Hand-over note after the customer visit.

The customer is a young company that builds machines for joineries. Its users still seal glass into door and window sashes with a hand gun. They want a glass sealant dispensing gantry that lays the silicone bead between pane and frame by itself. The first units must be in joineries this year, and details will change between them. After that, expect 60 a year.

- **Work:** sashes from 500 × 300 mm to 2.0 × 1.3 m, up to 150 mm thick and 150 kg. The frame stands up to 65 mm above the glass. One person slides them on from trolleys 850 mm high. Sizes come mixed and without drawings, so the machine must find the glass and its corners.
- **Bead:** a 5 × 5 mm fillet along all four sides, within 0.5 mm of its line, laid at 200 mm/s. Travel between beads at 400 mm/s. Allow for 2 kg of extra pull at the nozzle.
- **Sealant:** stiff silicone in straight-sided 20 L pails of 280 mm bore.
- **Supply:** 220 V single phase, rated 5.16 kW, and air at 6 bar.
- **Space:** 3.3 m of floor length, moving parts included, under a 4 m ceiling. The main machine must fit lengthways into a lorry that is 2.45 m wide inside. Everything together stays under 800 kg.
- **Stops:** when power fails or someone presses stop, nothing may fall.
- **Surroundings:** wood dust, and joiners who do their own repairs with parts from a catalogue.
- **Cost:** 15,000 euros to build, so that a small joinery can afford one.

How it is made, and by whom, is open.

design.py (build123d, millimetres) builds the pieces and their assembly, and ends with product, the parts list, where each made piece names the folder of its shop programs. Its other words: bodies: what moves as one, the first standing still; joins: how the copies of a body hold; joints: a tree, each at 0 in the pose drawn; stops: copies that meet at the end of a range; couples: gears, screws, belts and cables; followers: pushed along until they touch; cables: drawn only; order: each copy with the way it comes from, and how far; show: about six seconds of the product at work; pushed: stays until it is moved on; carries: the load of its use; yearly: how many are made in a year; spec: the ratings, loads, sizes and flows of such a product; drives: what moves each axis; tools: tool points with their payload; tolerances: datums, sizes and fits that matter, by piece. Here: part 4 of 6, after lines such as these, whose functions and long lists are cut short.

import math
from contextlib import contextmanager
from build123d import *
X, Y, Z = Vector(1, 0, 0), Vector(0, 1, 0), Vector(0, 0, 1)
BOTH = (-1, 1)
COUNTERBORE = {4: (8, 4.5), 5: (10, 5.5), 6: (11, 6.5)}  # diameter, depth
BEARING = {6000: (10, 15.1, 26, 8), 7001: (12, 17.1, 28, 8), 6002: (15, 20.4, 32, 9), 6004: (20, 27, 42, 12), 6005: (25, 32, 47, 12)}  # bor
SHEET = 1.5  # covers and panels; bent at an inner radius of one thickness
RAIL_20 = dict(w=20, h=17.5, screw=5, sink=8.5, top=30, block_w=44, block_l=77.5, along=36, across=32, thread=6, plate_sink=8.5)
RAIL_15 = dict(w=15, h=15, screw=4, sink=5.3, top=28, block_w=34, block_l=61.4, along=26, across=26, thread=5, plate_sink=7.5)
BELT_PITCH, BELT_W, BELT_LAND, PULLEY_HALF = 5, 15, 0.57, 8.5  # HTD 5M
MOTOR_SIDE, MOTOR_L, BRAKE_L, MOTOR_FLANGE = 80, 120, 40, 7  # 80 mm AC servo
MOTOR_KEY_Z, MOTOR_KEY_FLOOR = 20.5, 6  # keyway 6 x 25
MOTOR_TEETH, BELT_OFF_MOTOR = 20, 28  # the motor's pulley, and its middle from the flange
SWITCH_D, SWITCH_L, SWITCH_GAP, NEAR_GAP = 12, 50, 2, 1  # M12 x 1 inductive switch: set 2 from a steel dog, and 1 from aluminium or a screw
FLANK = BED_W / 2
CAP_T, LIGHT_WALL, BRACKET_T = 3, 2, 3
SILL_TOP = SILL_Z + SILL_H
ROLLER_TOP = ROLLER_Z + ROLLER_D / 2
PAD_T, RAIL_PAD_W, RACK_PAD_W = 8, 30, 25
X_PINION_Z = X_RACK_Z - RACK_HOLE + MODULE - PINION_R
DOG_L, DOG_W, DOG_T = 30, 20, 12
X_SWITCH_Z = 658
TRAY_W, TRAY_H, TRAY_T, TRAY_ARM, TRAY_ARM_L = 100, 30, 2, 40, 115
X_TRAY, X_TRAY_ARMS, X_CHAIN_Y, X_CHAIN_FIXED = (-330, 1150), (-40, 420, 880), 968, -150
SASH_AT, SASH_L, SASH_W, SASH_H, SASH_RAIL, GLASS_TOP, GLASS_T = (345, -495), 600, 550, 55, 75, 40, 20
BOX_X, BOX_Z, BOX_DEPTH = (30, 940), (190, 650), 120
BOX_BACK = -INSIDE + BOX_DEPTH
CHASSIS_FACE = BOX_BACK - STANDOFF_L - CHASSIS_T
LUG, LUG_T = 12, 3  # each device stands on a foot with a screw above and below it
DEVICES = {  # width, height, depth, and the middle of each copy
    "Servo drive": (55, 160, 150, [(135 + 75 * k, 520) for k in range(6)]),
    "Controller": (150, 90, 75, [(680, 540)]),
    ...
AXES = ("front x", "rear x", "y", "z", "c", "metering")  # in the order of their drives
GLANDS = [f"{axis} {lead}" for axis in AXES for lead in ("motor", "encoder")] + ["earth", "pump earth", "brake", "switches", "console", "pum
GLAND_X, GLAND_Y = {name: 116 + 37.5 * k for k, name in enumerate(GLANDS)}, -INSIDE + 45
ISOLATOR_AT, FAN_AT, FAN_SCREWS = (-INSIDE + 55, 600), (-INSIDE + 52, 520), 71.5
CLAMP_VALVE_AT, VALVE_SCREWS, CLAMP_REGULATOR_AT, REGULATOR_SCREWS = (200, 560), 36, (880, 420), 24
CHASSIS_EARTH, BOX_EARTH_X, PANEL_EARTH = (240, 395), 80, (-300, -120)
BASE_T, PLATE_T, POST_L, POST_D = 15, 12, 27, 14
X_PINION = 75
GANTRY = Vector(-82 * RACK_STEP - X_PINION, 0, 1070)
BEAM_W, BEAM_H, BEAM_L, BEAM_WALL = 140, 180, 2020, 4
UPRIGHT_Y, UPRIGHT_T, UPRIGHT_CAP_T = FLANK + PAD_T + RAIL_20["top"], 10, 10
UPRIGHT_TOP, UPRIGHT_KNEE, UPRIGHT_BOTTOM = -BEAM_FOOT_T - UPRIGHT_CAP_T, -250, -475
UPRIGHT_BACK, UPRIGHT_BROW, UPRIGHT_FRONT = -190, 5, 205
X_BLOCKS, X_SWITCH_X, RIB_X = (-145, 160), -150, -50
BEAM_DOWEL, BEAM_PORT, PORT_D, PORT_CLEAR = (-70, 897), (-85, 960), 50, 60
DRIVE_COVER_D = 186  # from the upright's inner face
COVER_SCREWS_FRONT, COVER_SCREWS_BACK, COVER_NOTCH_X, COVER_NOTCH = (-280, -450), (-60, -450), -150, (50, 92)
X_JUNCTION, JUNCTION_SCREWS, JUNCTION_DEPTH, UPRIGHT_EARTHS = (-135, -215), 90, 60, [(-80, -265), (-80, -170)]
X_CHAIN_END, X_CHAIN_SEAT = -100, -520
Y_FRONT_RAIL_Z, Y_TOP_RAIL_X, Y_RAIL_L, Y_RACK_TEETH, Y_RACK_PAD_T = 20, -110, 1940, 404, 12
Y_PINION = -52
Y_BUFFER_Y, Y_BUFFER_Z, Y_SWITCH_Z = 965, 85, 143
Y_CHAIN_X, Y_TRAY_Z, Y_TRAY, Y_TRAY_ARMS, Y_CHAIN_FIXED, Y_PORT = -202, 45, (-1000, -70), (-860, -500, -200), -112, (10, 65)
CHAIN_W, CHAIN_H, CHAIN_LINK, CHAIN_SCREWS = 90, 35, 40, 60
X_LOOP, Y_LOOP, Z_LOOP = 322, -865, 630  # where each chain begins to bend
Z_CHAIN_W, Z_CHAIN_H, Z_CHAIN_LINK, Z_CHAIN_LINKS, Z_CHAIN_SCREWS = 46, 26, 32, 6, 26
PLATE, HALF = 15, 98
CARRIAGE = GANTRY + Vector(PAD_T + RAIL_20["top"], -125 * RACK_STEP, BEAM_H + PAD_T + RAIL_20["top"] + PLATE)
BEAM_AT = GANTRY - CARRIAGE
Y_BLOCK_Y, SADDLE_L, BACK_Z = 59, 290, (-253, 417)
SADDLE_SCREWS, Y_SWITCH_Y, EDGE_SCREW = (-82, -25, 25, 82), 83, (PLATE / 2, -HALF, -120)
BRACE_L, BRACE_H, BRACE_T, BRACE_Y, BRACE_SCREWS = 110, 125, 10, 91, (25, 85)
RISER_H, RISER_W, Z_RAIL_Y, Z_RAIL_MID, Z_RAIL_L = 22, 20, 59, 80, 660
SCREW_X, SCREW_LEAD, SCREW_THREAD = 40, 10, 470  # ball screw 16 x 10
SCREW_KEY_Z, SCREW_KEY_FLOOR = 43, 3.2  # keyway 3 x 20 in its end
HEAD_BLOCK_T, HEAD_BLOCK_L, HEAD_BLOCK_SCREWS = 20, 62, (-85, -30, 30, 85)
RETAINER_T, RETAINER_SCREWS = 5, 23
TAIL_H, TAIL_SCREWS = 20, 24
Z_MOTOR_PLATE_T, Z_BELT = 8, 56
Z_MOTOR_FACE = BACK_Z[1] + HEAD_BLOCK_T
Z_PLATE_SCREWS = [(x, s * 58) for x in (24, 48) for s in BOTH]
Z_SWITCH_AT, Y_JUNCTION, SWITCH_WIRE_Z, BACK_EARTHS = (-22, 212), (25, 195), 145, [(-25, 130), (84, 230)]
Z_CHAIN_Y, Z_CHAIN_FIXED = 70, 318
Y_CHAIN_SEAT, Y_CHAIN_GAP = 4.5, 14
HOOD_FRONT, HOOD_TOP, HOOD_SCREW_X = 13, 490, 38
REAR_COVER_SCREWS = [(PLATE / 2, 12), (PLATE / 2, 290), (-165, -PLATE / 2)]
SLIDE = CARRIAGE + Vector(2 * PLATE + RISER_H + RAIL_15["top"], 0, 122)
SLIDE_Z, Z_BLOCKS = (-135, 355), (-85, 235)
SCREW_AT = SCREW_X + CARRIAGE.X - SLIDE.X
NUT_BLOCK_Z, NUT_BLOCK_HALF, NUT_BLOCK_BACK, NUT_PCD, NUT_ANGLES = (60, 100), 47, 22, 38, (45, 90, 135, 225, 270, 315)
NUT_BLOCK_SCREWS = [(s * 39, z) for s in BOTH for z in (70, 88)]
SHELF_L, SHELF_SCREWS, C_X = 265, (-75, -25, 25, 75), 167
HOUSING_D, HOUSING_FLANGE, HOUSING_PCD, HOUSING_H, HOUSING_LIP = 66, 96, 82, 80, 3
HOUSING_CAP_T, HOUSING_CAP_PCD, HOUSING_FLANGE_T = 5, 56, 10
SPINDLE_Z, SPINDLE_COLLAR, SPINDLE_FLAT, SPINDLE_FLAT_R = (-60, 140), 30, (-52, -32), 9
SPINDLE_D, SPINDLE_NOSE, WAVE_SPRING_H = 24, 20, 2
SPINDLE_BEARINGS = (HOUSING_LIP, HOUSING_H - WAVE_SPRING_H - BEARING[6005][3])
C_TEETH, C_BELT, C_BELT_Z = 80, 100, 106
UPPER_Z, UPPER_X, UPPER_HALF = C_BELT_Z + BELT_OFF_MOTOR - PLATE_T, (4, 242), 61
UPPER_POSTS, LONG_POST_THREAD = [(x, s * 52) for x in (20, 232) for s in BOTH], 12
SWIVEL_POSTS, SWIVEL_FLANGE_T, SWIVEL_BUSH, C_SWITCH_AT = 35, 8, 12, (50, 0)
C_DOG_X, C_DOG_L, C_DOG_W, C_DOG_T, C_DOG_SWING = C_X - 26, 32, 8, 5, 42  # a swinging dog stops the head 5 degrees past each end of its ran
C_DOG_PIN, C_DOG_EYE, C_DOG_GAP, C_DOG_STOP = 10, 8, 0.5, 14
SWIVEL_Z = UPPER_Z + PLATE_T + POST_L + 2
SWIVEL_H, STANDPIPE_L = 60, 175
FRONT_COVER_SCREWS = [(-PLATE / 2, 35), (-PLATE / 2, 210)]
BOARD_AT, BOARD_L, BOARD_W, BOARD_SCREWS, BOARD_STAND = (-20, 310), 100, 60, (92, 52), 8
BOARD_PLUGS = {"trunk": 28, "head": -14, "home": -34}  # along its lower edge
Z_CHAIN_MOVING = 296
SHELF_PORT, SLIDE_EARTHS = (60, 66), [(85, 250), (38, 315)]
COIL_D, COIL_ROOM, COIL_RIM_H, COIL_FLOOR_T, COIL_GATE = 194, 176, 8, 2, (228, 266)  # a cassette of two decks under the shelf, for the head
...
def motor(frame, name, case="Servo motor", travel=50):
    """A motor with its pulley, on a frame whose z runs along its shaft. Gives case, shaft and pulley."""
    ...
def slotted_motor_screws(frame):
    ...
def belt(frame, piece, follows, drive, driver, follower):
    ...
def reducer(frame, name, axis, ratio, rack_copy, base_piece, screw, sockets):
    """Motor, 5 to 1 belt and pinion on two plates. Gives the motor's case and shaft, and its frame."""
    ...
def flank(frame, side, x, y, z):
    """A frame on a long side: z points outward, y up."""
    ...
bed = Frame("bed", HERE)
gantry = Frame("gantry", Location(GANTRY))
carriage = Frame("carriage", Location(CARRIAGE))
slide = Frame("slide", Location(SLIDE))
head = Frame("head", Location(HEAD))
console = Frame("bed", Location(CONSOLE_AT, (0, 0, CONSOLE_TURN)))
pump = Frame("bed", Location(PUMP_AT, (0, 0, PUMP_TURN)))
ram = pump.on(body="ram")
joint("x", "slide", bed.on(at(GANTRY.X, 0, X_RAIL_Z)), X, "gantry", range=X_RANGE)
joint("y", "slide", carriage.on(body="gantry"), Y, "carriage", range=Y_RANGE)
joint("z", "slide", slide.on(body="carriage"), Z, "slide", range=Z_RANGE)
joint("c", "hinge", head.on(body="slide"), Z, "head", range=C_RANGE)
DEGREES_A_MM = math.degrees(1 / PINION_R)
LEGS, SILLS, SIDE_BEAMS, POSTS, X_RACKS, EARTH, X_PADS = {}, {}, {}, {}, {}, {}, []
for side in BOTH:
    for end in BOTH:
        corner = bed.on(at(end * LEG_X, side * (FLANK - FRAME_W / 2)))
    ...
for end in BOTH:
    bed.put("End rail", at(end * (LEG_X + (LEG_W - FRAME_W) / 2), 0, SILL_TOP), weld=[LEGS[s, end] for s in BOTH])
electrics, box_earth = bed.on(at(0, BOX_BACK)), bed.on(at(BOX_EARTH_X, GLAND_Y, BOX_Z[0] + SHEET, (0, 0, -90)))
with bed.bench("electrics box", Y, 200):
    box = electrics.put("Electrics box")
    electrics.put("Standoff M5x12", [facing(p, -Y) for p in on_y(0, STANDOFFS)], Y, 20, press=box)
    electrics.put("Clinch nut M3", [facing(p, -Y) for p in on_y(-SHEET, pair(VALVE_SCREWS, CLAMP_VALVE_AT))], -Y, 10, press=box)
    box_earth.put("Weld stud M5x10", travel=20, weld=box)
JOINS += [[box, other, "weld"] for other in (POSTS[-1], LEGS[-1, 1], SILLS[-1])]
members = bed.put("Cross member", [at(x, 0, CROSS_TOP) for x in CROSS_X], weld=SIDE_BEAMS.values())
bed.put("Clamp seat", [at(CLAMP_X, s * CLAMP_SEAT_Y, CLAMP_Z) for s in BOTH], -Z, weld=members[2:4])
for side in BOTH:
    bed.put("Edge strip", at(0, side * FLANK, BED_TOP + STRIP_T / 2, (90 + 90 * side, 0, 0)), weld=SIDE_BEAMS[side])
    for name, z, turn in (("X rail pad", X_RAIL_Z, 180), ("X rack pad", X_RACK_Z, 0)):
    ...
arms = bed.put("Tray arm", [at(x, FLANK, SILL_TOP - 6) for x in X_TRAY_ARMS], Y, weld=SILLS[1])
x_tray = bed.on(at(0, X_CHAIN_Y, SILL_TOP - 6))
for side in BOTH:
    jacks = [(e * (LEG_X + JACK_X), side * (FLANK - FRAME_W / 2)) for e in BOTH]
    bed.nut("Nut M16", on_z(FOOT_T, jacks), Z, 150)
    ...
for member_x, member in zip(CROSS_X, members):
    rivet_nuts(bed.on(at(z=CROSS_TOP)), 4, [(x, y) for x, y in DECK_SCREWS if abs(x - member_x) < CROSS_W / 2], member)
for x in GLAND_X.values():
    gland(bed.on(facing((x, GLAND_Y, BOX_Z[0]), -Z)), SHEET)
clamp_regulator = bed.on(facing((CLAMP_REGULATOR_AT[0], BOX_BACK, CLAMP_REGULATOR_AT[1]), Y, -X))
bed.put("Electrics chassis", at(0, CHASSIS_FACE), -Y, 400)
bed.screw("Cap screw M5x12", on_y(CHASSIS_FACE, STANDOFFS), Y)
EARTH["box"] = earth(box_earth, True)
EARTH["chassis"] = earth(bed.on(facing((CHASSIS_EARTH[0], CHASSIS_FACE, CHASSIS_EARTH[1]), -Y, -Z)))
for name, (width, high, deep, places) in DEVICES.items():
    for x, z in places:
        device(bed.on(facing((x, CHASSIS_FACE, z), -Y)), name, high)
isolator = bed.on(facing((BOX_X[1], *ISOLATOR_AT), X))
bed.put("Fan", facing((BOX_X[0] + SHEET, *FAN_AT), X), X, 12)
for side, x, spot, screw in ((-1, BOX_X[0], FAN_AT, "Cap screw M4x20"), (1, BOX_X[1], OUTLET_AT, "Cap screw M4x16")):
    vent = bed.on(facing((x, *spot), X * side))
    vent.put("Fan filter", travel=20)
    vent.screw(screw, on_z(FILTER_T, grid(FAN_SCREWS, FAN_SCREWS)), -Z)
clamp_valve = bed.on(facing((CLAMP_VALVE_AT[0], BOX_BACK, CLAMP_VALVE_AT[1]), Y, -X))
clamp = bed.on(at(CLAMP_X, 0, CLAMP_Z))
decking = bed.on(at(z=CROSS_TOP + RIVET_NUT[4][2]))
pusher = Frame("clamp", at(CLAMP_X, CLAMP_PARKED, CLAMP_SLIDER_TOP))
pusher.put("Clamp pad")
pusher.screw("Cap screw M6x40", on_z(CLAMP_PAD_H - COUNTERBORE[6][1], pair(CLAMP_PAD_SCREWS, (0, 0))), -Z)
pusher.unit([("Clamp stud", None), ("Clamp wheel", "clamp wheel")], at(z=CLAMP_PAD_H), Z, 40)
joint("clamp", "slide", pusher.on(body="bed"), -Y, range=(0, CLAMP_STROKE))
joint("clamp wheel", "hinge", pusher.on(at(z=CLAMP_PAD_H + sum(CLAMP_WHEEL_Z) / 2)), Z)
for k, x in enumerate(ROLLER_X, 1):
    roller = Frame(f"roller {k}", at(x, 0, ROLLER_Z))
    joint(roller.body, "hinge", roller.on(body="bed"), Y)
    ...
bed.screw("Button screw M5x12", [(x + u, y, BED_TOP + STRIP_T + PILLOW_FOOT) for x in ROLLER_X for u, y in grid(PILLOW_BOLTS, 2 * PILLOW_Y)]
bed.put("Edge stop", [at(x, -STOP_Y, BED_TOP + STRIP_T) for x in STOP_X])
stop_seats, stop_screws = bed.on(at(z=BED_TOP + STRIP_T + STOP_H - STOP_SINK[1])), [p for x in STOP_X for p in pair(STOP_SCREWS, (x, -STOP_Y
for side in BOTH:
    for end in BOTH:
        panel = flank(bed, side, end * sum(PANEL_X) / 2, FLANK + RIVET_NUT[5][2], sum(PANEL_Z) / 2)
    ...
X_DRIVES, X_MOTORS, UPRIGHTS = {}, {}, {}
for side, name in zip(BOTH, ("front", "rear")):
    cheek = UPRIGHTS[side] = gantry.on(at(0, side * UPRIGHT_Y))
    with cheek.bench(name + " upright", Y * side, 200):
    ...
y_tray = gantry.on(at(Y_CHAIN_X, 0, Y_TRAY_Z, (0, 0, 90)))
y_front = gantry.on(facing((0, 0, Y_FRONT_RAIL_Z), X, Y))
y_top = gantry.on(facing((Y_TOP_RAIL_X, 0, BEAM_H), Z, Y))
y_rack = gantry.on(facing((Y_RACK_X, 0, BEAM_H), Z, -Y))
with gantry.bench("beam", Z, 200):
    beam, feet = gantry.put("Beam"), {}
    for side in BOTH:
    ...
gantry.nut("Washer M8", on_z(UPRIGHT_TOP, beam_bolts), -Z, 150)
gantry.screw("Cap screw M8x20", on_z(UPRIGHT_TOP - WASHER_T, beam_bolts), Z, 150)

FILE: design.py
for side, name in zip(BOTH, ("front", "rear")):
    cheek = UPRIGHTS[side]
    switch(cheek.on(facing((X_SWITCH_X, side * (FLANK + DOG_T + SWITCH_GAP - UPRIGHT_Y), X_SWITCH_Z - GANTRY.Z), Y * side)), UPRIGHT_Y + UPRIGHT_T - FLANK - DOG_T - SWITCH_GAP)
    drive = cheek.on(facing((X_PINION, side * UPRIGHT_T, X_PINION_Z - GANTRY.Z), Y * side, -X))
    X_DRIVES[side], X_MOTORS[side] = reducer(drive, name + " x", "x", -side * DEGREES_A_MM, X_RACKS[side], "Reducer base", "Cap screw M6x25", Y * side)
    if side > 0:
        device(flank(cheek, side, X_JUNCTION[0], UPRIGHT_T, X_JUNCTION[1]), "Junction box", JUNCTION_SCREWS - LUG)
        chain_end(cheek.on(at(X_CHAIN_END, X_CHAIN_Y - UPRIGHT_Y, X_CHAIN_SEAT)), BRACKET_T, Y)
        EARTH["gantry"], EARTH["from gantry"] = [earth(stud, True) for stud in studs]
    with cheek.bench(name + " drive cover", Y * side, 220):
        face = cheek.put("Drive cover face", at(0, side * (DRIVE_COVER_D + SHEET / 2)))
        band = cheek.put(name.capitalize() + " cover band", way=Y * -side, weld=face)
        cheek.put("Drive cover back", at(UPRIGHT_BACK - SHEET / 2, 0, 0, (0, 0, 90 - 90 * side)), -X, weld=[face, band])
    cheek.screw("Button screw M4x8", [(UPRIGHT_FRONT + SHEET, side * UPRIGHT_T / 2, z) for z in COVER_SCREWS_FRONT], -X)
    cheek.screw("Button screw M4x8", [(UPRIGHT_BACK - SHEET, side * UPRIGHT_T / 2, z) for z in COVER_SCREWS_BACK], X)
for rail_frame in (y_front, y_top):
    guide(rail_frame.on(at(z=PAD_T)), "Y rail", RAIL_20, Y_RAIL_L, [CARRIAGE.Y + s * Y_BLOCK_Y for s in BOTH], "carriage")
Y_RACK = rack(y_rack.on(at(z=Y_RACK_PAD_T)), "Y rack", Y_RACK_TEETH)
for end in BOTH:
    buffer_stop(gantry.on(facing((PAD_T, end * Y_BUFFER_Y, Y_BUFFER_Z), X, Y * end)))
chain_end(y_tray.on(at(Y_CHAIN_FIXED, 0, TRAY_T, (0, 0, 180))), TRAY_T)

# ---------------------------------------------------------------- carriage
with carriage.bench("saddle", Z, 200):
    carriage.put("Saddle")
    carriage.put("Brace", [at(0, s * BRACE_Y, 0, (0, 0, 180)) for s in BOTH])
    carriage.screw("Cap screw M5x25", [(-d, y, -PLATE) for y, d in BRACE_SPOTS], Z)
carriage.screw("Cap screw M5x12", on_z(-RAIL_20["plate_sink"], TOP_BLOCK_SCREWS), -Z, 25)
back_plate = carriage.put("Back plate", way=X)
carriage.screw("Cap screw M5x12", on_x(PLATE - RAIL_20["plate_sink"], FRONT_BLOCK_SCREWS), -X, 25)
carriage.screw("Cap screw M6x20", [(PLATE - COUNTERBORE[6][1], y, -PLATE / 2) for y in SADDLE_SCREWS], -X)
carriage.screw("Cap screw M5x25", on_x(PLATE, BRACE_SPOTS), -X)
carriage.screw("Cap screw M5x10", [EDGE_SCREW], Y)
Y_DRIVE, Y_MOTOR = reducer(carriage.on(facing((BEAM_AT.X + Y_PINION, 0, 0), Z, -X)), "y", "y", -DEGREES_A_MM, Y_RACK, "Y reducer base", "Cap screw M6x30", -X)
switch(carriage.on(facing((BEAM_AT.X + DOG_T + SWITCH_GAP, Y_SWITCH_Y, BEAM_AT.Z + Y_SWITCH_Z), X)), PLATE - BEAM_AT.X - DOG_T - SWITCH_GAP)
Z_SWITCH_X = SCREW_X - NUT_BLOCK_BACK - NEAR_GAP
switch(carriage.on(facing((Z_SWITCH_X, *Z_SWITCH_AT), -X)), Z_SWITCH_X)
grommet(carriage.on(facing((PLATE, Y_SWITCH_Y, SWITCH_WIRE_Z), X)), "Lead grommet", back_plate)
EARTH["carriage"], EARTH["from carriage"] = [earth(carriage.on(facing(p, -X, Z))) for p in on_x(0, BACK_EARTHS)]
device(carriage.on(facing((0, *Y_JUNCTION), -X, -Y)), "Junction box", JUNCTION_SCREWS - LUG)
carriage.put("Y chain bracket", at(CHAIN_AT, -HALF), -Y, 40)
carriage.screw("Cap screw M5x12", on_y(-HALF - BRACKET_T, pair(44, (CHAIN_AT + 8, -PLATE / 2), False)), Y)
chain_end(carriage.on(at(CHAIN_AT, -HALF - Y_CHAIN_GAP, Y_CHAIN_SEAT, (0, 0, -90))), BRACKET_T)
z_chain_end(carriage.on(facing((0, Z_CHAIN_Y, Z_CHAIN_FIXED), -X, Z)))
for side in BOTH:
    riser = carriage.on(facing((PLATE, side * Z_RAIL_Y, Z_RAIL_MID), X, Z))
    riser.put("Riser")
    guide(riser.on(at(z=RISER_H)), "Z rail", RAIL_15, Z_RAIL_L, [SLIDE.Z - CARRIAGE.Z + z - Z_RAIL_MID for z in Z_BLOCKS], "slide", RISER_H)
z_axis = carriage.on(at(SCREW_X, 0, BACK_Z[1]))
z_screw, nut_block = z_axis.on(body="z screw"), slide.on(at(SCREW_AT, 0, NUT_BLOCK_Z[1]))
joint("z screw", "hinge", z_axis, Z)
with carriage.bench("z screw", X, 100):
    screw, nut = z_screw.step([z_screw.copy("Ball screw"), nut_block.copy("Ball nut")], Z, 100)
    nut_block.put("Nut block", way=-Z, travel=SCREW_THREAD)
    nut_block.screw("Cap screw M5x20", on_z(10, ring(NUT_PCD, NUT_ANGLES)), -Z)
    with z_axis.bench("head block", Z, 80):
        carriage.put("Head block", at(z=BACK_Z[1]))
        for z in (BEARING[7001][3], 0):  # a sliding fit: the retainer holds the outer rings, and the nut the inner ones
            z_axis.bearing(7001, z, -Z, 30, "z screw")
        z_axis.put("Retainer", way=-Z)
        z_axis.screw("Cap screw M5x16", on_z(-RETAINER_T, pair(2 * RETAINER_SCREWS, (0, 0))), Z)
    z_screw.nut("Bearing nut", [(0, 0, 2 * BEARING[7001][3])], Z, 50)
    outer = z_axis.bearing(6000, -SCREW_THREAD - BEARING[6000][3], -Z, 20, "z screw")[0]
    z_screw.put("Circlip 10", at(z=-SCREW_THREAD - BEARING[6000][3] - 1), -Z, 10, snap=screw)
    carriage.put("Tail block", at(z=TAIL_TOP), -Z, 30, press=outer)
COUPLES.append({"follows": "z screw", "drive": "z", "ratio": -360 / SCREW_LEAD, "between": [screw, nut], "unit": True})
carriage.screw("Cap screw M6x25", [(PLATE / 2, y, Z_MOTOR_FACE - COUNTERBORE[6][1]) for y in HEAD_BLOCK_SCREWS], -Z)
carriage.screw("Cap screw M6x50", on_x(HEAD_BLOCK_L - 2 - COUNTERBORE[6][1], pair(2 * TAIL_SCREWS, (0, TAIL_TOP - TAIL_H / 2), False)), -X)
Z_MOTOR = carriage.on(facing((Z_MOTOR_X, 0, Z_MOTOR_FACE), Z, -X))
with carriage.bench("z motor", Z, 250):
    carriage.put("Z motor plate", at(z=Z_MOTOR_FACE))
    *Z_DRIVE, pulley = motor(Z_MOTOR, "z rotor", "Brake motor")
    Z_MOTOR.screw("Cap screw M6x16", on_z(-MOTOR_FLANGE, MOTOR_HOLES), Z)
carriage.screw("Cap screw M5x20", on_z(Z_MOTOR_FACE + Z_MOTOR_PLATE_T, Z_PLATE_SCREWS), -Z)
z_belt = carriage.on(facing((SCREW_X, 0, Z_MOTOR_FACE + BELT_OFF_MOTOR), Z, -X))
z_screw.put("Key 3x3x20", at(SCREW_KEY_FLOOR, 0, SCREW_KEY_Z), X, 10)
z_pulley = z_screw.on(at(z=HEAD_BLOCK_T + BELT_OFF_MOTOR))
wheel = z_pulley.put("Screw pulley", travel=40)
z_pulley.screw("Set screw M4x12", [(0, 17, -14)], -Y)
belt(z_belt, "Z belt", "z rotor", "z screw", pulley, wheel)
carriage.put("Belt hood", at(z=BACK_Z[1]), travel=100)
with carriage.bench("carriage cover", Z, 550):
    roof = carriage.put("Carriage cover roof")
    carriage.put("Carriage cover near", at(0, -HALF), -Y, weld=roof)
    carriage.put("Carriage cover far", at(0, HALF), Y, weld=roof)
for side in BOTH:
    carriage.screw("Button screw M4x8", on_y(side * (HALF + SHEET), REAR_COVER_SCREWS + [(HOOD_SCREW_X, BACK_Z[1] + HEAD_BLOCK_T / 2)]), Y * -side)

# ---------------------------------------------------------------- slide and spindle
with slide.bench("slide", X, 200):
    slide.put("Slide plate")
    shelf = slide.put("Shelf", way=X)
    for x, y in pair(2 * SHELF_PORT[1], (SHELF_PORT[0], 0)):
        grommet(slide.on(at(x, y, PLATE)), "Loom grommet", shelf)
    slide.screw("Cap screw M6x20", [(COUNTERBORE[6][1] - PLATE, y, PLATE / 2) for y in SHELF_SCREWS], X)
    slide.put("Brace", [at(0, s * BRACE_Y, 0, (180, 0, 0)) for s in BOTH], -Z)
    slide.screw("Cap screw M5x25", [(-PLATE, y, -d) for y, d in BRACE_SPOTS], X)
    slide.screw("Cap screw M5x25", [(d, y, PLATE) for y, d in BRACE_SPOTS], -Z)
    c_axis = slide.on(at(C_X))
    c_shaft, c_belt = c_axis.on(body="head"), c_axis.on(facing((0, 0, C_BELT_Z), Z, -X))
    housing = c_axis.put("Spindle housing")
    c_axis.screw("Cap screw M6x20", on_z(PLATE + HOUSING_FLANGE_T, ring(HOUSING_PCD)), -Z)
    with c_axis.bench("spindle", Z, 160):
        spindle = c_shaft.put("Spindle")
        for z, way in zip(SPINDLE_BEARINGS, (-Z, Z)):
            JOINS.append([c_axis.bearing(6005, z, way, 90, "head")[1], spindle, "press"])
    c_axis.put("Wave spring", at(z=HOUSING_H - WAVE_SPRING_H), travel=80)
    c_axis.put("Housing cap", at(z=HOUSING_H), travel=80)
    c_axis.screw("Cap screw M4x12", on_z(HOUSING_H + HOUSING_CAP_T, ring(HOUSING_CAP_PCD)), -Z)
    c_shaft.put("Key 8x7x20", at(SPINDLE_D / 2 - 4, 0, C_BELT_Z - 2), X, 20)
    wheel = c_shaft.put("Spindle pulley", at(z=C_BELT_Z), travel=70)
    c_shaft.screw("Set screw M4x8", [(0, SPINDLE_D / 2 + 8, C_BELT_Z - 14)], -Y)
    (C_FLAG,) = c_shaft.screw("Cap screw M6x8", on_z(C_BELT_Z + PULLEY_HALF, [C_FLAG_AT]), -Z)  # its head is the home flag, which passes the switch only once between the stops
    C_SWITCH_Z = C_BELT_Z + PULLEY_HALF + 6 + NEAR_GAP
    slide.put("Long post", [at(x, y, PLATE) for x, y in UPPER_POSTS], travel=260)
    slide.screw("Cap screw M6x16", on_z(COUNTERBORE[6][1], UPPER_POSTS), Z)
    C_MOTOR = slide.on(facing((C_MOTOR_X, 0, UPPER_Z + PLATE_T), -Z))
    with slide.bench("c motor", Z, 260):
        slide.put("Motor shelf", at(z=UPPER_Z))
        dog_axis = slide.on(at(C_DOG_X, 0, UPPER_Z))
        c_dog = dog_axis.on(at(z=-C_DOG_GAP - C_DOG_T), "stop dog")
        joint("stop dog", "hinge", dog_axis, Z, range=span(2 * C_DOG_SWING))
        c_dog.put("Stop dog", way=-Z, travel=10, press=c_dog.put("Stop dog pin", travel=30))
        DOG_STOPS = slide.screw("Cap screw M5x10", on_z(UPPER_Z, C_DOG_SCREWS), Z)
        c_axis.put("Post", [at(x, y, UPPER_Z + PLATE_T) for x, y in pair(2 * SWIVEL_POSTS, (0, 0))])
        c_axis.screw("Cap screw M6x16", on_z(UPPER_Z + COUNTERBORE[6][1], pair(2 * SWIVEL_POSTS, (0, 0))), Z)
        *C_DRIVE, pulley = motor(C_MOTOR, "c rotor")
        slotted_motor_screws(C_MOTOR)
        switch(c_axis.on(at(*C_SWITCH_AT, C_SWITCH_Z)), UPPER_Z + PLATE_T - C_SWITCH_Z)
        belt(c_belt, "C belt", "c rotor", "c", pulley, wheel)
    slide.screw("Cap screw M6x20", on_z(UPPER_Z + PLATE_T, UPPER_POSTS), -Z)
    for k in range(2):
        c_axis.put("Coil rim", at(z=-k * COIL_DECK, turn=(0, 0, -90 * k)), -Z, 70)
        c_axis.put("Coil floor", at(z=-k * COIL_DECK - COIL_RIM_H), -Z, 70)
    c_axis.screw("Button screw M4x30", on_z(-2 * COIL_DECK, ring(COIL_PCD, COIL_SCREWS)), Z)
slide.screw("Cap screw M4x12", on_x(-RAIL_15["plate_sink"], Z_BLOCK_SCREWS), -X, SHELF_L + 30)
slide.screw("Cap screw M6x20", on_x(-COUNTERBORE[6][1], NUT_BLOCK_SCREWS), -X, SHELF_L + 30)
with c_axis.bench("rotary union", Z, 80):  # the spindle centres it; its body floats in two rubber bushes, which keep it from turning
    union = c_axis.step([c_shaft.copy("Swivel rotor", at(z=SPINDLE_Z[1])), c_axis.copy("Swivel body", at(z=SWIVEL_Z))], Z, 80)[1]
    for x, y in pair(2 * SWIVEL_POSTS, (0, 0)):
        grommet(c_axis.on(at(x, y, SWIVEL_Z + SWIVEL_FLANGE_T)), "Swivel grommet", union)
c_axis.screw("Shoulder screw 8x12", on_z(SWIVEL_Z + SWIVEL_FLANGE_T + 2, pair(2 * SWIVEL_POSTS, (0, 0))), -Z, 30)
STANDPIPE_Z = SWIVEL_Z + SWIVEL_H - 11
c_axis.put("Standpipe", at(z=STANDPIPE_Z), travel=20)
board = slide.on(facing((0, *BOARD_AT), X, Y))
board.nut("Board spacer", on_z(0, grid(*BOARD_SCREWS)), Z)
board.put("Junction board", at(z=BOARD_STAND), travel=40)
board.screw("Cap screw M3x16", on_z(BOARD_STAND + 1.6, grid(*BOARD_SCREWS)), -Z)
z_chain_end(slide.on(facing((0, Z_CHAIN_Y, Z_CHAIN_MOVING), X, Z)))
EARTH["slide"], EARTH["hose"] = [earth(slide.on(facing((0, y, z), X, Z))) for y, z in SLIDE_EARTHS]
with slide.bench("slide cover", X, 300):
    front = slide.put("Slide cover front")
    slide.put("Slide cover near", at(0, -HALF), -Y, weld=front)
    slide.put("Slide cover far", at(0, HALF), Y, weld=front)
for side in BOTH:
    slide.screw("Button screw M4x8", on_y(side * (HALF + SHEET), FRONT_COVER_SCREWS), Y * -side)
UNION_Z = STANDPIPE_Z + STANDPIPE_L - 11
c_axis.put("Hose union", at(z=UNION_Z), travel=20)
c_axis.put("Hose end", at(z=UNION_Z + 57), travel=20)

# ---------------------------------------------------------------- head
with head.bench("hub", -Z, 70):
    hub = head.put("Head hub")
    dowels(head, on_y(HEAD_PLATE_Y, HUB_PINS), Y, hub)
    head.put("Coil drum", at(z=HUB_H), travel=20, press=dowels(head, on_z(HUB_H, pair(DRUM_PINS, (0, 0))), Z, hub))
head.screw("Set screw M8x12", [(0, -SPINDLE_FLAT_R - 12, sum(SPINDLE_FLAT) / 2 - SPINDLE_Z[0])], Y)
head.put("Small hose elbow", facing((0, 0, 0), -Z), -Z, 15)
probe = head.on(body="probe")
wheel_axis = probe.on(facing(PROBE_AXLE, -X))
joint("probe", "slide", head.on(at(PROBE_X, PROBE_WAY_Y, -100)), Z, range=(0, PROBE_STROKE))
joint("probe wheel", "hinge", wheel_axis, Z)
with head.bench("head", Y, 60):
    head.put("Head plate", at(0, HEAD_PLATE_Y))
    with head.bench("nozzle unit", -Y, 100):
        body = head.put("Nozzle body")
        head.put("Sealant valve", at(FEED_X, FEED_Y, MANIFOLD_Z[1]), travel=15)
        head.put("Small hose end", facing((FEED_X, FEED_Y - 11, MANIFOLD_Z[1] + 20), -Y), -Y, 15)
        head.put("O-ring 8x1.5", facing(*on_y(TURRET_T / 2 + 0.45, [round_turret(0, PORT_R)]), Y), -Y, 10)
        dowels(head, on_y(TURRET_T / 2, [round_turret(a, INDEX_R) for a in INDEX_PINS]), -Y, body)
        dowels(head, on_y(HEAD_PLATE_Y, MANIFOLD_PINS), Y, body)
        lean = math.radians(NOZZLE_LEAN)
        turret = head.on(facing((TURRET_X, TURRET_T / 2, TURRET_Z), -Y, (-math.cos(lean), 0, math.sin(lean))))
        turret.put("Nozzle turret", travel=20)
        turret.screw("Cap screw M6x25", [(0, 0, TURRET_T)], -Z)
        for x, y in ring(TURRET_AF, (90, 90 - NOZZLE_STEP)):
            outward = Vector(x, y, 0).normalized()
            turret.put("Nozzle", facing((x, y, TURRET_T / 2), outward), outward, 16)
    head.screw("Cap screw M5x16", on_y(HEAD_PLATE_Y + HEAD_PLATE_T, MANIFOLD_SCREWS), -Y)
    PROBE_DRIVE = head.unit([("Probe slide", None), ("Probe table", "probe")], at(PROBE_X), -Y, 60)
    head.screw("Cap screw M4x16", [(PROBE_X, HEAD_PLATE_Y + HEAD_PLATE_T, z) for z in PROBE_SCREWS], -Y)
    probe.put("Probe arm", at(0, PROBE_ARM_Y), -Y, 60)
    probe.screw("Cap screw M4x16", [(PROBE_X, PROBE_ARM_Y, z) for z in PROBE_TABLE_SCREWS], Y)
    wheel_axis.on(body="probe wheel").put("Probe wheel", travel=20)
    wheel_axis.put("Shoulder screw 6x10", at(z=10), travel=22)
    for name, (x, z) in (("Corner switch", CORNER_SWITCH_AT), ("Height switch", HEIGHT_SWITCH_AT)):
        feeler = probe.on(facing((x, PROBE_ARM_Y, z), -Y))
        feeler.put(name, travel=20)
        feeler.screw("Cap screw M3x16", on_z(10, pair(SWITCH_SCREWS, (0, 0))), -Z)
    post = head.on(facing((HEIGHT_POST[0], HEAD_PLATE_Y, HEIGHT_POST[1]), -Y))
    post.put("Shoulder screw 8x40", at(z=40), travel=60)
    post.nut("Thin nut M6", [(0, 0, -HEAD_PLATE_T)], -Z, 8)
    for x, z in HEAD_VALVES:
        air_valve(head.on(facing((x, HEAD_PLATE_Y, z), -Y)))
    regulator(head.on(facing((REGULATOR_AT[0], HEAD_PLATE_Y, REGULATOR_AT[1]), -Y)), HEAD_PLATE_T, "Cap screw M4x16")
head.screw("Cap screw M5x16", on_y(HEAD_PLATE_Y + HEAD_PLATE_T, HUB_SCREWS), -Y)

# ---------------------------------------------------------------- console
desk, HANDLE_SCREWS = console.on(DESK_PLANE), pair(HANDLE_SPAN, (0, 0), False)
GRIPS = {side: console.on(facing((side * CONSOLE_HALF, 0, HANDLE_Z), X * side)) for side in BOTH}


def console_side(side, **joins):
    with console.bench(("left", "right")[side > 0] + " console side", X, 200):
        wall = console.put("Console side", at(side * (CONSOLE_HALF - SHEET / 2)), **joins)
        GRIPS[side].put("Standoff M5x12", [facing(p, -Z) for p in on_z(0, HANDLE_SCREWS)], travel=20, press=wall)
    return wall


with console.bench("console", Z, 100):
    first = console_side(-1)
    floor = console.put("Console floor", at(z=FLOOR_Z), X, weld=first)
    console.put("Stand foot", [at(s * ANCHOR_LUG_X, 0, FLOOR_Z - STAND_FOOT_T, (0, 0, -90 * s)) for s in BOTH], -Z, weld=floor)  # lugs for floor anchors: loose, the console tips at 50 N
    skins = [console.put("Console wall", at(turn=(0, 0, a)), X, weld=[first, floor]) for a in (0, 180)]
    with console.bench("desk", X, 200):
        skins.append(console.put("Console desk", weld=first))
        desk.put("Clinch nut M3", [facing(p, -Z) for p in on_z(-SHEET, grid(*FASCIA_SCREWS))], -Z, 10, press=skins[-1])
    skins.append(console.put("Console nape", way=X, weld=first))
    console_side(1, weld=[floor, *skins])
    console.nut("Nut M8", on_z(FLOOR_Z, grid(*FEET)), -Z, 10)
    console.put("Levelling foot", [at(x, y) for x, y in grid(*FEET)], -Z, 30)
    console.put("Cable gland", [at(x, y, FLOOR_Z + FLOOR_T) for x, y in pair(FLOOR_GLANDS, (0, 0))], travel=20)
    for grip in GRIPS.values():
        grip.put("Handle", travel=30)
        grip.screw("Cap screw M5x16", on_z(HANDLE_SEAT, HANDLE_SCREWS), -Z, 70)
    with desk.bench("fascia", Z, 80):
        desk.put("Fascia")
        screen = desk.on(at(*SCREEN_AT, FASCIA_T))
        screen.put("Touchscreen", travel=40)
        screen.put("Screen clip", [at(turn=(0, 0, a)) for a in (0, 180)], -Z, 40)
        screen.screw("Button screw M4x8", on_z(-SCREEN_DEPTH - 2, pair(SCREEN_CLIPS, (0, 0))), Z)
        for name, (x, y) in BUTTONS.items():
            desk.put(name, at(x, y, FASCIA_T), travel=25)
            desk.put("Contact block", facing((x, y, 0), -Z), -Z, 25)
        desk.put("Toggle switch", [at(x, y) for x, y in TOGGLES], -Z, 35)
        desk.nut("Thin nut M12x1", on_z(FASCIA_T, TOGGLES), Z, 30)
    desk.screw("Button screw M3x8", on_z(FASCIA_T, grid(*FASCIA_SCREWS)), -Z)

# ---------------------------------------------------------------- pump
legs = []
for x, y in grid(*STAND_LEGS):
    foot = pump.put("Stand foot", at(x, y, 0, (0, 0, 180 if y < 0 else 0)))
    legs.append(pump.put("Stand leg", at(x, y, (STAND_FOOT_T + TABLE_TOP - TABLE_T) / 2), weld=foot))
for k, s in enumerate(BOTH):
    pump.put("Stand long rail", facing((0, s * STAND_LEGS[1] / 2, STAND_RAIL_Z), X), Y * s, weld=legs[k::2])
    pump.put("Stand short rail", facing((s * STAND_LEGS[0] / 2, 0, STAND_RAIL_Z), Y), X * s, weld=legs[2 * k : 2 * k + 2])
table = pump.on(at(z=TABLE_TOP))
table_copy = table.put("Pump table", weld=legs)
stud = table.on(at(*TABLE_EARTH))
for s in BOTH:
    table.put("Stand long rail", facing((0, s * TABLE_RIB_Y, -TABLE_T - STAND_TUBE / 2), X), -Z, weld=table_copy)
    holder = table.on(at(s * PAIL_POST_X, turn=(0, 0, 90 - 90 * s)))
    holder.put("Pail lug", at(z=PAIL_POST_H), weld=holder.put("Pail post", weld=table_copy))
table.put("Pail stop", [at(x, y) for x, y in ring(PAIL_BORE + 4 + PAIL_STOP_D, PAIL_STOP_ANGLES)], weld=table_copy)
stud.put("Weld stud M5x10", travel=20, weld=table_copy)
EARTH["pump"] = earth(stud, True)
table.put("Air set", at(AIR_SET_X, -150))
table.screw("Cap screw M5x10", on_z(3, pair(56, (AIR_SET_X, -150), False)), -Z)
air_valve(table.on(at(RAM_VALVE_X, -150, 0, (0, 0, -90))), "Ram valve", "Ram valve coil", (0, 180))
STATIONS = {side: table.on(at(side * STATION_X, STATION_Y)) for side in BOTH}

for side, buttons in ((-1, ("Start button", "Stop button")), (1, ("Ram button", "Ram button"))):
    STATIONS[side].put("Control station")
    STATIONS[side].screw("Cap screw M4x10", on_z(LUG_T, pair(STATION_SCREWS, (0, 0), False)), -Z)
    for name, (x, y) in zip(buttons, pair(STATION_BUTTONS, (0, 0))):
        STATIONS[side].put(name, at(x, y, STATION[2]), travel=25)
RAM_DRIVES = []
for side in BOTH:
    RAM_DRIVES.append(table.unit([("Ram cylinder", None), ("Ram rod", "ram")], at(side * RAM_X), Z, 200))
    table.screw("Cap screw M10x25", on_z(-TABLE_T, grid(RAM_SCREWS, RAM_SCREWS, (side * RAM_X, 0))), Z, 80)
    table.on(at(side * RAM_X)).put("Check valve", facing(RAM_PORT, -Y), -Y, 12)
ram_regulator = table.on(at(*RAM_REGULATOR_AT, 0, (0, 0, 90)))
regulator(ram_regulator, TABLE_T, "Cap screw M4x16")
table.put("Pail", way=Y, travel=340, rests=table_copy)
joint("ram", "slide", table, Z, range=RAM_RANGE)
on_follower, gearbox = ram.on(at(z=FOLLOWER_TOP)), ram.on(at(z=PUMP_SHELF_Z + PLATE_T))
PUMP_MOTOR = gearbox.on(facing((0, 0, GEARBOX_L), -Z, Y))
joint("metering", "hinge", on_follower, Z)
joint("metering rotor", "hinge", on_follower, Z)
with ram.bench("follower", Z, 200):
    follower = ram.put("Follower", at(z=FOLLOWER_Z))
    ram.put("Wiper", at(z=FOLLOWER_Z), -Z, 30, snap=follower)
    on_follower.put("Vacuum valve", at(*VACUUM_VALVE_AT), travel=50)
    on_follower.put("O-ring 36x3", at(z=1.5 - SUCTION_SEAL[1]), travel=10)
    pump_shaft = on_follower.unit([("Gear pump", None), ("Gear pump shaft", "metering")], HERE, Z, 50)[1]
    on_follower.screw("Cap screw M6x20", on_z(10, ring(PUMP_PCD)), -Z, 240)
    on_follower.put("Hose elbow", facing((0, -35, PUMP_BODY_Z[0] + 20), -Y), -Y, 20)
    gauge_elbow = on_follower.on(facing((0, 35, PUMP_BODY_Z[1] - 30), Y, -X))
    gauge_elbow.put("Gauge elbow", travel=20)
    gauge_elbow.put("Pressure gauge", facing((0, 16, GAUGE_OUT), Y), Y, 20)  # it looks up, to be read in the pail too
    on_follower.put("Bleed plug", at(*BLEED_AT), travel=50)
    on_follower.put("Stud M10x35", [at(s * TIE_X, 0, 19) for s in BOTH], travel=20)
    on_follower.put("Tie rod", [at(s * TIE_X) for s in BOTH], travel=25)
    coupling = ram.on(body="metering").put("Coupling", at(z=COUPLING_Z[0]), travel=50, clamp=pump_shaft)
    with gearbox.bench("metering drive", Z, 450):
        ram.put("Pump shelf", at(z=PUMP_SHELF_Z))
        case, output, sun = gearbox.unit([("Gearbox", None), ("Gearbox output", "metering"), ("Gearbox input", "metering rotor")], HERE, Z, 60)
        gearbox.screw("Cap screw M6x20", on_z(-PLATE_T, ring(GEARBOX_PCD)), Z)
        with PUMP_MOTOR.bench("metering motor", -Z, 50):
            PUMP_DRIVE = PUMP_MOTOR.unit([("Servo motor", None), ("Servo motor shaft", "metering rotor")], HERE, Z, 100)
            PUMP_MOTOR.on(body="metering rotor").put("Key 6x6x25", at(MOTOR_KEY_FLOOR, 0, MOTOR_KEY_Z), X, 20)
        PUMP_MOTOR.screw("Cap screw M6x20", on_z(-MOTOR_FLANGE, MOTOR_HOLES), Z)
    for side in BOTH:
        ram.screw("Set screw M6x12", [(side * (TIE_X + TIE_D / 2 + 12), 0, PUMP_SHELF_Z + PLATE_T / 2)], X * -side)
JOINS += [[coupling, output, "clamp"], [sun, PUMP_DRIVE[1], "clamp"]]
COUPLES.append({"follows": "metering rotor", "drive": "metering", "ratio": 10, "between": [sun, output], "unit": True})
crosshead = ram.on(at(z=CROSSHEAD_Z + CROSSHEAD_T))
ram.put("Crosshead", at(z=CROSSHEAD_Z))
crosshead.nut("Nut M20x1.5", on_z(0, pair(2 * RAM_X, (0, 0), False)), Z, 30)
crosshead.screw("Cap screw M10x40", on_z(0, pair(2 * TIE_X, (0, 0), False)), -Z)
with crosshead.bench("mast", Z, 100):
    foot = crosshead.put("Mast foot")
    mast = crosshead.put("Mast", at(z=MAST_FOOT_T), weld=foot)
    eye = crosshead.put("Hose eye", at(z=MAST_FOOT_T + MAST_L), weld=mast)
    grommet(crosshead.on(at(0, -EYE_REACH, MAST_FOOT_T + MAST_L + EYE_T)), "Port grommet", eye)
crosshead.screw("Cap screw M8x20", on_z(MAST_FOOT_T, pair(MAST_SCREWS, (0, 0), False)), -Z)

# ---------------------------------------------------------------- the work
work = Frame("sash", at(*SASH_AT, ROLLER_TOP))
joint("sash", "slide", work.on(body="bed"), Z, range=(0, 100), loose=True)  # it only lies on the rollers
with work.bench("sash", Z, 100):
    sash = work.put("Sash")
    work.put("Glass", way=-Z, glue=sash)  # glazing beads hold it until the sealant has cured


# ================================================================ cables, air lines and hoses
CABLES = []
POWER, SIGNAL, AIR, SEALANT, CHAIN = "black rubber", "grey plastic", "#2f8fd8 plastic", "#d9cfae plastic", "black plastic"
GREEN_YELLOW = "#a8bf2c plastic"
LEADS = {"motor": (8, POWER), "encoder": (6, "dark grey plastic")}
# What the X and Y chains carry, from one side to the other in two layers; the air line parts power from signals
LINES = ["rear x motor", "front x motor", "earth", "y motor", "z motor", "c motor", "air", "brake", "switches", "c encoder", "z encoder", "y encoder", "rear x encoder", "front x encoder"]
Z_LANES = {"c motor": -14, "earth": -6, "air": 1, "switches": 8, "c encoder": 15}


def cable(d, finish, *stops):
    CABLES.append({"d": d, "finish": finish, "through": list(stops)})


def twin(apart, *stops):
    """Two single cores side by side."""
    for side, finish in zip(BOTH, ("brown plastic", "black plastic")):
        cable(1.6, finish, *([body, list(Vector(point) + apart * side), way] for body, point, way in stops))


def sockets(frame, length=MOTOR_L):
    """Where a motor's power lead and encoder lead go in."""
    return frame.via(54, 0, -41, -X), frame.via(54, 0, 12 - length, -X)


def backward(*stops):
    return [[body, point, [-v for v in way]] for body, point, way in stops[::-1]]


def terminal(name, end, x=0, copy=0, deep=0.4):
    """Into a device on the chassis, from above (1) or below (-1)."""
    width, high, depth, places = DEVICES[name]
    return bed.via(places[copy][0] + x, CHASSIS_FACE - deep * depth, places[copy][1] + end * high / 2, Z * -end)


def link(d, finish, start, end, rise=None):
    """A wire between two terminals; between two of one row it runs along at this height."""
    (x0, y0, _), (x1, y1, _) = start[1], end[1]
    bend = math.copysign(min(abs(x1 - x0) / 2, 30), x1 - x0)
    along = [bed.via(x, y, rise, X * bend) for x, y in dict(((x0 + bend, y0), (x1 - bend, y1))).items()] if rise else []
    cable(d, finish, *backward(start), *along, end)


def through_gland(name):
    return [bed.via(GLAND_X[name], GLAND_Y, BOX_Z[0] + up, -Z) for up in (14, -70)]


def from_row(name):
    """From the terminal row, along under the switchgear, and out through the box's floor."""
    k = GLANDS.index(name) - GLANDS.index("earth")
    start = terminal("Terminal row", -1, 30 + 15 * k, deep=0.6)
    run = [bed.via(x, GLAND_Y - 10, 232 + 3 * k, X) for x in (start[1][0] + 45, GLAND_X[name] - 35)]
    return backward(start) + run + through_gland(name)


def from_drive(axis, lead):
    x, deep = {"motor": (0, 0.5), "encoder": (16, 0.7)}[lead]
    return backward(terminal("Servo drive", -1, x, AXES.index(axis), deep)) + through_gland(f"{axis} {lead}")


def from_relay(name, x):
    return [*backward(terminal("Stop relay", -1, x, deep=0.7)), bed.via(GLAND_X[name], GLAND_Y - 30, 300, -Z), *through_gland(name)]


def on_floor(name, d, *places):
    """From under its gland toward the rear."""
    return [bed.via(GLAND_X[name], y, d / 2, Y) for y in (GLAND_Y + 120, *places)]


def in_chain(name):
    """A line's lane across a chain, and its layer toward the inside of the loop."""
    lane, layer = divmod(LINES.index(name), 2)
    return 9 * (lane - 3), 10 * layer - 5


def in_bundle(name):
    """Its place where the lines are tied together, five by three. A line that isn't in the chains takes the last."""
    u, v = divmod((LINES + [name]).index(name), 3)
    return 8.5 * (u - 2), 8.5 * (v - 1)


def u_turn(fixed, moving, start, end, heading):
    """The loop of a cable chain."""
    return [fixed.via(*start, heading), moving.via(*end, -heading)]


def x_chain(lane, layer):
    low, high, y = SILL_TOP - 6 + TRAY_T + CHAIN_H / 2 + layer, X_CHAIN_SEAT + CHAIN_H / 2 - layer, X_CHAIN_Y + lane
    loop = u_turn(bed, gantry, (X_LOOP, y, low), (X_LOOP - GANTRY.X, y, high), X)
    return [bed.via(X_CHAIN_FIXED, y, low, X), bed.via(X_CHAIN_FIXED + 2 * CHAIN_LINK, y, low, X), *loop, gantry.via(X_CHAIN_END + 2 * CHAIN_LINK, y, high, -X), gantry.via(X_CHAIN_END, y, high, -X)]


def y_chain(lane, layer):
    low, high, x, end = Y_TRAY_Z + TRAY_T + CHAIN_H / 2 + layer, Y_CHAIN_SEAT + CHAIN_H / 2 - layer, Y_CHAIN_X + lane, -HALF - Y_CHAIN_GAP
    loop = u_turn(gantry, carriage, (x, Y_LOOP, low), (CHAIN_AT + lane, Y_LOOP - CARRIAGE.Y, high), -Y)
    return [gantry.via(x, Y_CHAIN_FIXED, low, -Y), gantry.via(x, Y_CHAIN_FIXED - 2 * CHAIN_LINK, low, -Y), *loop, carriage.via(CHAIN_AT + lane, end - 2 * CHAIN_LINK, high, Y), carriage.via(CHAIN_AT + lane, end, high, Y)]


def z_chain(lane):
    back, front, y, links = -Z_CHAIN_H / 2, SLIDE.X - CARRIAGE.X + Z_CHAIN_H / 2, Z_CHAIN_Y + lane, Z_CHAIN_LINKS * Z_CHAIN_LINK
    arch = [carriage.via(back, y, Z_LOOP, Z), carriage.via((back + front) / 2, y, Z_LOOP + (front - back) / 2, X), carriage.via(front, y, Z_LOOP, -Z)]
    return [carriage.via(back, y, Z_CHAIN_FIXED, Z), carriage.via(back, y, Z_CHAIN_FIXED + links, Z), *arch, slide.via(-back, y, Z_CHAIN_MOVING + links, -Z), slide.via(-back, y, Z_CHAIN_MOVING, -Z)]


def to_gantry(name, d):
    """Under the rear sill, up through the tray's slot, round the X chain and into the rear drive cover."""
    lane, layer = in_chain(name)
    x, y, chain = X_CHAIN_FIXED - 85 + layer, X_CHAIN_Y + lane, x_chain(lane, layer)
    rise = [bed.via(x + 2 * lane, y - 110, d / 2, Y), bed.via(x, y, 110, Z), bed.via(x, y, SILL_TOP - 20, Z), bed.via(x + 35, y, chain[0][1][2], X)]
    return rise + chain + [gantry.via(COVER_NOTCH_X - layer, y, UPRIGHT_BOTTOM + 15, Z)]


def past_box(name):
    """Up the rear drive cover, outside its junction box."""
    u, v = in_bundle(name)
    return [gantry.via(X_JUNCTION[0] - 10 + v, UPRIGHT_Y + 105 + u, z, Z) for z in (-370, -180)]


def into_beam(name, side=1):
    u, v = in_bundle(name)
    x, y, z = BEAM_PORT[0] + v, BEAM_PORT[1] + u, Y_PORT[1] + u
    return [gantry.via(x, side * y, UPRIGHT_TOP - 4, Z), gantry.via(x, side * y, BEAM_WALL + 4, Z), gantry.via(x, side * (y - z), z, Y * -side)]


def along_beam(name):
    return into_beam(name) + backward(*into_beam(name, -1))


def to_carriage(name):
    """Along the beam, out of its back, round the Y chain and up inside the carriage's cover."""
    (u, v), (lane, layer) = in_bundle(name), in_chain(name)
    y, z, chain = Y_PORT[0] - v, Y_PORT[1] + u, y_chain(lane, layer)
    port = [gantry.via(BEAM_PORT[0] + v, y + 50, z, -Y), gantry.via(BEAM_WALL + 3 - BEAM_W, y, z, -X), gantry.via(-BEAM_W - 3, y, z, -X), gantry.via(Y_CHAIN_X + lane, Y_TRAY[1] + 15, chain[0][1][2] - GANTRY.Z, -Y)]
    return into_beam(name) + port + chain + [up_carriage(name, 58)]


def up_carriage(name, z):
    lane, layer = in_chain(name)
    return carriage.via(CHAIN_AT + lane, 23 - HALF + layer, z, Z)


def to_slide(name):
    """Over the Y motor, and through the Z chain."""
    y = Z_CHAIN_Y + Z_LANES[name]
    return [up_carriage(name, 185), carriage.via(-170, y - Z_CHAIN_Y, 245, (1, 1, 0.3)), carriage.via(-60, y, 272, X), *z_chain(Z_LANES[name])]


def x_box(x, y, end):
    """Into the gantry's junction box, from above (1) or below (-1)."""
    return gantry.via(X_JUNCTION[0] + x, UPRIGHT_Y + UPRIGHT_T + y, X_JUNCTION[1] + end * (JUNCTION_SCREWS - LUG) / 2, Z * -end)


def y_box(y, z):
    """Out of the lid of the carriage's junction box."""
    return carriage.via(-JUNCTION_DEPTH, Y_JUNCTION[0] + y, Y_JUNCTION[1] + z, -X)


def coil(deck, start, turns, side):
    """In through a deck's gate, round the drum like a clock spring, and down the drum's slot on that side.
    It can open by 0.6 of a turn and wind up by 0.8; the stops allow 0.4 and 0.65."""
    z, count, outer, inner = 3.5 - COIL_RIM_H - deck * COIL_DECK, round(8 * turns), COIL_ROOM / 2 - 7, DRUM_D / 2 + 5
    angles = [math.radians(start + 45 * k) for k in range(count + 1)]
    radii = [outer - (outer - inner) * k / count for k in range(count + 1)]
    wound = [(c_axis if k < count else c_shaft).via(r * math.cos(a), r * math.sin(a), z, (-math.sin(a), math.cos(a), 0)) for k, (a, r) in enumerate(zip(angles, radii))]
    gate, x = c_axis.on(at(turn=(0, 0, start))).via(outer, -55, z, Y), side * DRUM_SLOT_X
    return [gate, *wound, c_shaft.via(x, -side * 22, z, Y * side), c_shaft.via(x, side * 2, z - 22, -Z)]


def board_plug(name):
    return board.via(BOARD_PLUGS[name], -BOARD_W / 2, BOARD_STAND + 6, Y)


# The rolling links of the three cable chains are drawn as strands along their sides, and their end links stay straight even at the ends of the travel
for side in BOTH:
    for layer in row(3, 11.5):
        cable(12, CHAIN, *x_chain(side * (CHAIN_W / 2 - 6), layer)[1:-1])
        cable(12, CHAIN, *y_chain(side * (CHAIN_W / 2 - 6), layer)[1:-1])
    cable(16, CHAIN, *z_chain(side * (Z_CHAIN_W / 2 - 8))[1:-1])

# in the electrics box
isolator_x = BOX_X[1] - SHEET - 25
cable(13, POWER, bed.via(600, FLANK + 600, 6.5, -Y), bed.via(GLAND_X["mains"], GLAND_Y + 300, 6.5, -Y), bed.via(GLAND_X["mains"], GLAND_Y, 120, Z), bed.via(GLAND_X["mains"], GLAND_Y, BOX_Z[0] + 60, Z), bed.via(isolator_x, ISOLATOR_AT[0], ISOLATOR_AT[1] - 20, Z))
cable(8, POWER, bed.via(isolator_x - 20, *ISOLATOR_AT, -X), bed.via(isolator_x - 55, ISOLATOR_AT[0], ISOLATOR_AT[1] - 110, -Z), terminal("Circuit breaker", 1))
link(8, POWER, terminal("Circuit breaker", -1), terminal("Mains filter", -1), 240)
link(8, POWER, terminal("Mains filter", 1, -10), terminal("Contactor", 1, 8), 400)
link(8, POWER, terminal("Contactor", -1), terminal("Contactor", -1, copy=1), 248)
link(8, POWER, terminal("Contactor", 1, -8, 1), terminal("Terminal row", 1, 110), 395)
link(5, POWER, terminal("Mains filter", 1, 15, deep=0.2), terminal("Terminal row", 1, 96, deep=0.15), 415)
link(5, POWER, terminal("Terminal row", 1, -125, deep=0.2), terminal("Power supply", 1, 30), 420)
earth_bar = lambda z, deep: bed.via(DEVICES["Terminal row"][3][0][0] - DEVICES["Terminal row"][0] / 2, CHASSIS_FACE - deep, DEVICES["Terminal row"][3][0][1] + z, -X)
cable(4, GREEN_YELLOW, bed.via(isolator_x - 12, ISOLATOR_AT[0] - 12, ISOLATOR_AT[1] - 20, -Z), *(bed.via(x, GLAND_Y - 30, 440, -X) for x in (isolator_x - 70, 580)), terminal("Terminal row", 1, 124, deep=0.7))  # the cord's earth
cable(4, GREEN_YELLOW, earth_bar(12, 10), EARTH["chassis"])
cable(4, GREEN_YELLOW, earth_bar(-12, 18), bed.via(232, GLAND_Y - 20, 280, -Y), bed.via(BOX_EARTH_X + 40, GLAND_Y - 55, 240, -X), bed.via(BOX_EARTH_X, GLAND_Y - 36, BOX_Z[0] + 22, -Z), EARTH["box"])
cable(4, GREEN_YELLOW, earth_bar(0, 26), bed.via(245, -FLANK + 90, 330, -Y), bed.via(150, -FLANK + 45, 300, -Z), bed.via(180, -FLANK + 25, 230, X), EARTH["panel"])
link(4, SIGNAL, terminal("Power supply", -1, 30), terminal("Terminal row", -1, -120, deep=0.2), 218)
link(6, SIGNAL, terminal("Controller", -1, -55), terminal("Terminal row", 1, 122, deep=0.2))
link(4, SIGNAL, terminal("Controller", 1, 50), terminal("Stop relay", 1), 618)
for k in range(2):
    link(4, SIGNAL, terminal("Stop relay", -1, 8 * k - 4, deep=0.6), terminal("Contactor", 1, 15 * (2 * k - 1), k, 0.65))
link(5, SIGNAL, terminal("Stop relay", -1, deep=0.3), terminal("Terminal row", 1, 80, deep=0.6), 420)  # the 24 V of brake and coils
for k in range(6):
    link(6, POWER, terminal("Servo drive", -1, -16, k, 0.3), terminal("Terminal row", 1, 30 * k - 110, deep=0.6))
    link(4, SIGNAL, terminal("Servo drive", 1, 14, k, 0.3), terminal("Servo drive", 1, -14, k + 1, 0.3) if k < 5 else terminal("Controller", 1, -50), 622)
twin(Y, *backward(terminal("Power supply", 1, -38)), bed.via(BOX_X[0] + 14, FAN_AT[0], FAN_AT[1] - 40, Z))
cable(6, SIGNAL, *from_row("clamp"), bed.via(GLAND_X["clamp"], GLAND_Y + 50, 70, Y), bed.via(GLAND_X["clamp"] - 20, BOX_BACK + 30, 200, Z), bed.via(CLAMP_VALVE_AT[0] + 80, BOX_BACK + 20, CLAMP_VALVE_AT[1] + 43, -X), clamp_valve.via(-10.5, 43, 20, X))
twin(Y, clamp_valve.via(10.5, 43, 26, X), clamp_valve.via(26, 0, 30, -Y), clamp_valve.via(10.5, -43, 26, -X))


# from each drive to its motor
def to_motor(axis, name, x, y, z):
    """From the X chain to a plug at x, y, z."""
    if axis == "rear x":
        return [past_box(name)[0], gantry.via(x - GANTRY.X - 40, (y + UPRIGHT_Y + 105) / 2, z - GANTRY.Z + 45, X)]
    if axis == "front x":
        return past_box(name) + along_beam(name) + [gantry.via(BEAM_PORT[0], y, z - GANTRY.Z + 100, -Z)]
    way = past_box(name) + to_carriage(name)
    if axis == "y":
        return way + [carriage.via(-150, 20 - HALF, z - CARRIAGE.Z, X), carriage.via(-115, -38, z - CARRIAGE.Z, Y)]
    if axis == "z":
        return way + [up_carriage(name, 190)]
    return way + to_slide(name) + [slide.via(C_MOTOR_X + 10, Z_CHAIN_Y, z - SLIDE.Z, X), slide.via(C_MOTOR_X + 82, 28, z - SLIDE.Z, -Y)]


for axis, plugs in {"rear x": sockets(X_MOTORS[1]), "front x": sockets(X_MOTORS[-1]), "y": sockets(Y_MOTOR), "z": sockets(Z_MOTOR, MOTOR_L + BRAKE_L), "c": sockets(C_MOTOR)}.items():
    for (lead, (d, finish)), plug in zip(LEADS.items(), plugs):
        name = f"{axis} {lead}"
        cable(d, finish, *from_drive(axis, lead), *on_floor(name, d), *to_gantry(name, d), *to_motor(axis, name, *plug[1]), plug)
cable(6, POWER, *from_row("brake"), *on_floor("brake", 6), *to_gantry("brake", 6), *past_box("brake"), *to_carriage("brake"), up_carriage("brake", 210), Z_MOTOR.via(54, 0, 20 - MOTOR_L, -X))

# switches and coils, from box to box; earth, from lug to lug
cable(8, SIGNAL, *from_row("switches"), *on_floor("switches", 8), *to_gantry("switches", 8), x_box(12, 28, -1))
cable(8, SIGNAL, *backward(x_box(14, 25, 1)), *to_carriage("switches"), up_carriage("switches", 150), carriage.via(CHAIN_AT + 60, 26 - HALF, 195, X), *backward(y_box(0, -12)))
cable(6, SIGNAL, carriage.via(-Z_CHAIN_H, Y_JUNCTION[0] + 15, Y_JUNCTION[1] + 39, Z), *z_chain(Z_LANES["switches"]), slide.via(Z_CHAIN_H / 2, 44, 258, -Y), board_plug("trunk"))
cable(6, GREEN_YELLOW, *from_row("earth"), *on_floor("earth", 6), *to_gantry("earth", 6), gantry.via(-120, UPRIGHT_Y + 45, -310, (0.4, 0, 1)), gantry.via(UPRIGHT_EARTHS[0][0], UPRIGHT_Y + 45, UPRIGHT_EARTHS[0][1] + 30, Z), gantry.via(UPRIGHT_EARTHS[0][0], UPRIGHT_Y + 29, UPRIGHT_EARTHS[0][1] + 46, -Y), EARTH["gantry"])
cable(6, GREEN_YELLOW, *backward(EARTH["from gantry"]), *to_carriage("earth"), up_carriage("earth", 140), carriage.via(CHAIN_AT + 40, 35 - HALF, 182, X), carriage.via(-30, BACK_EARTHS[0][0], BACK_EARTHS[0][1] + 48, X), EARTH["carriage"])
cable(6, GREEN_YELLOW, *backward(EARTH["from carriage"]), *z_chain(Z_LANES["earth"]), EARTH["slide"])

# home switches
switch_end, switch_z = FLANK + DOG_T + SWITCH_GAP + SWITCH_L, X_SWITCH_Z - GANTRY.Z
cable(4, SIGNAL, gantry.via(X_SWITCH_X, switch_end, switch_z, Y), gantry.via(X_SWITCH_X - 22, switch_end + 18, switch_z + 30, Z), x_box(-16, 22, -1))
cable(4, SIGNAL, *backward(x_box(-14, 25, 1)), *along_beam("front x switch"), gantry.via(X_SWITCH_X, -switch_end - 25, switch_z + 25, -Z), gantry.via(X_SWITCH_X, -switch_end, switch_z, Y))
cable(4, SIGNAL, carriage.via(Z_SWITCH_X - SWITCH_L, *Z_SWITCH_AT, -X), carriage.via(-88, -8, Z_SWITCH_AT[1] + 16, Y), *backward(y_box(-12, 16)))
cable(4, SIGNAL, carriage.via(BEAM_AT.X + DOG_T + SWITCH_GAP + SWITCH_L, Y_SWITCH_Y, BEAM_AT.Z + Y_SWITCH_Z, X), carriage.via(40, Y_SWITCH_Y, BEAM_AT.Z + Y_SWITCH_Z + 16, Z), *(carriage.via(30, Y_SWITCH_Y - 3, z, Z) for z in (-20, SWITCH_WIRE_Z - 16)), *(carriage.via(x, Y_SWITCH_Y, SWITCH_WIRE_Z, -X) for x in (PLATE + 2, -4)), carriage.via(-25, Y_JUNCTION[0] + 30, Y_JUNCTION[1] - 20, -Y))

cable(4, SIGNAL, *backward(board_plug("home")), slide.via(60, -62, 255, X), c_axis.via(C_SWITCH_AT[0] - 30, -62, 245, X), c_axis.via(*C_SWITCH_AT, C_SWITCH_Z + SWITCH_L, -Z))

# the head: its loom and air line reach it through the cassette; the probe's two leads branch from the loom's end, and hang in a loop behind the idle nozzle
port_x, port_y, coil_top, valve_y, inlet_y = *SHELF_PORT, HEAD_VALVES[0][1] + 58, HEAD_PLATE_Y - 18, HEAD_PLATE_Y - 10
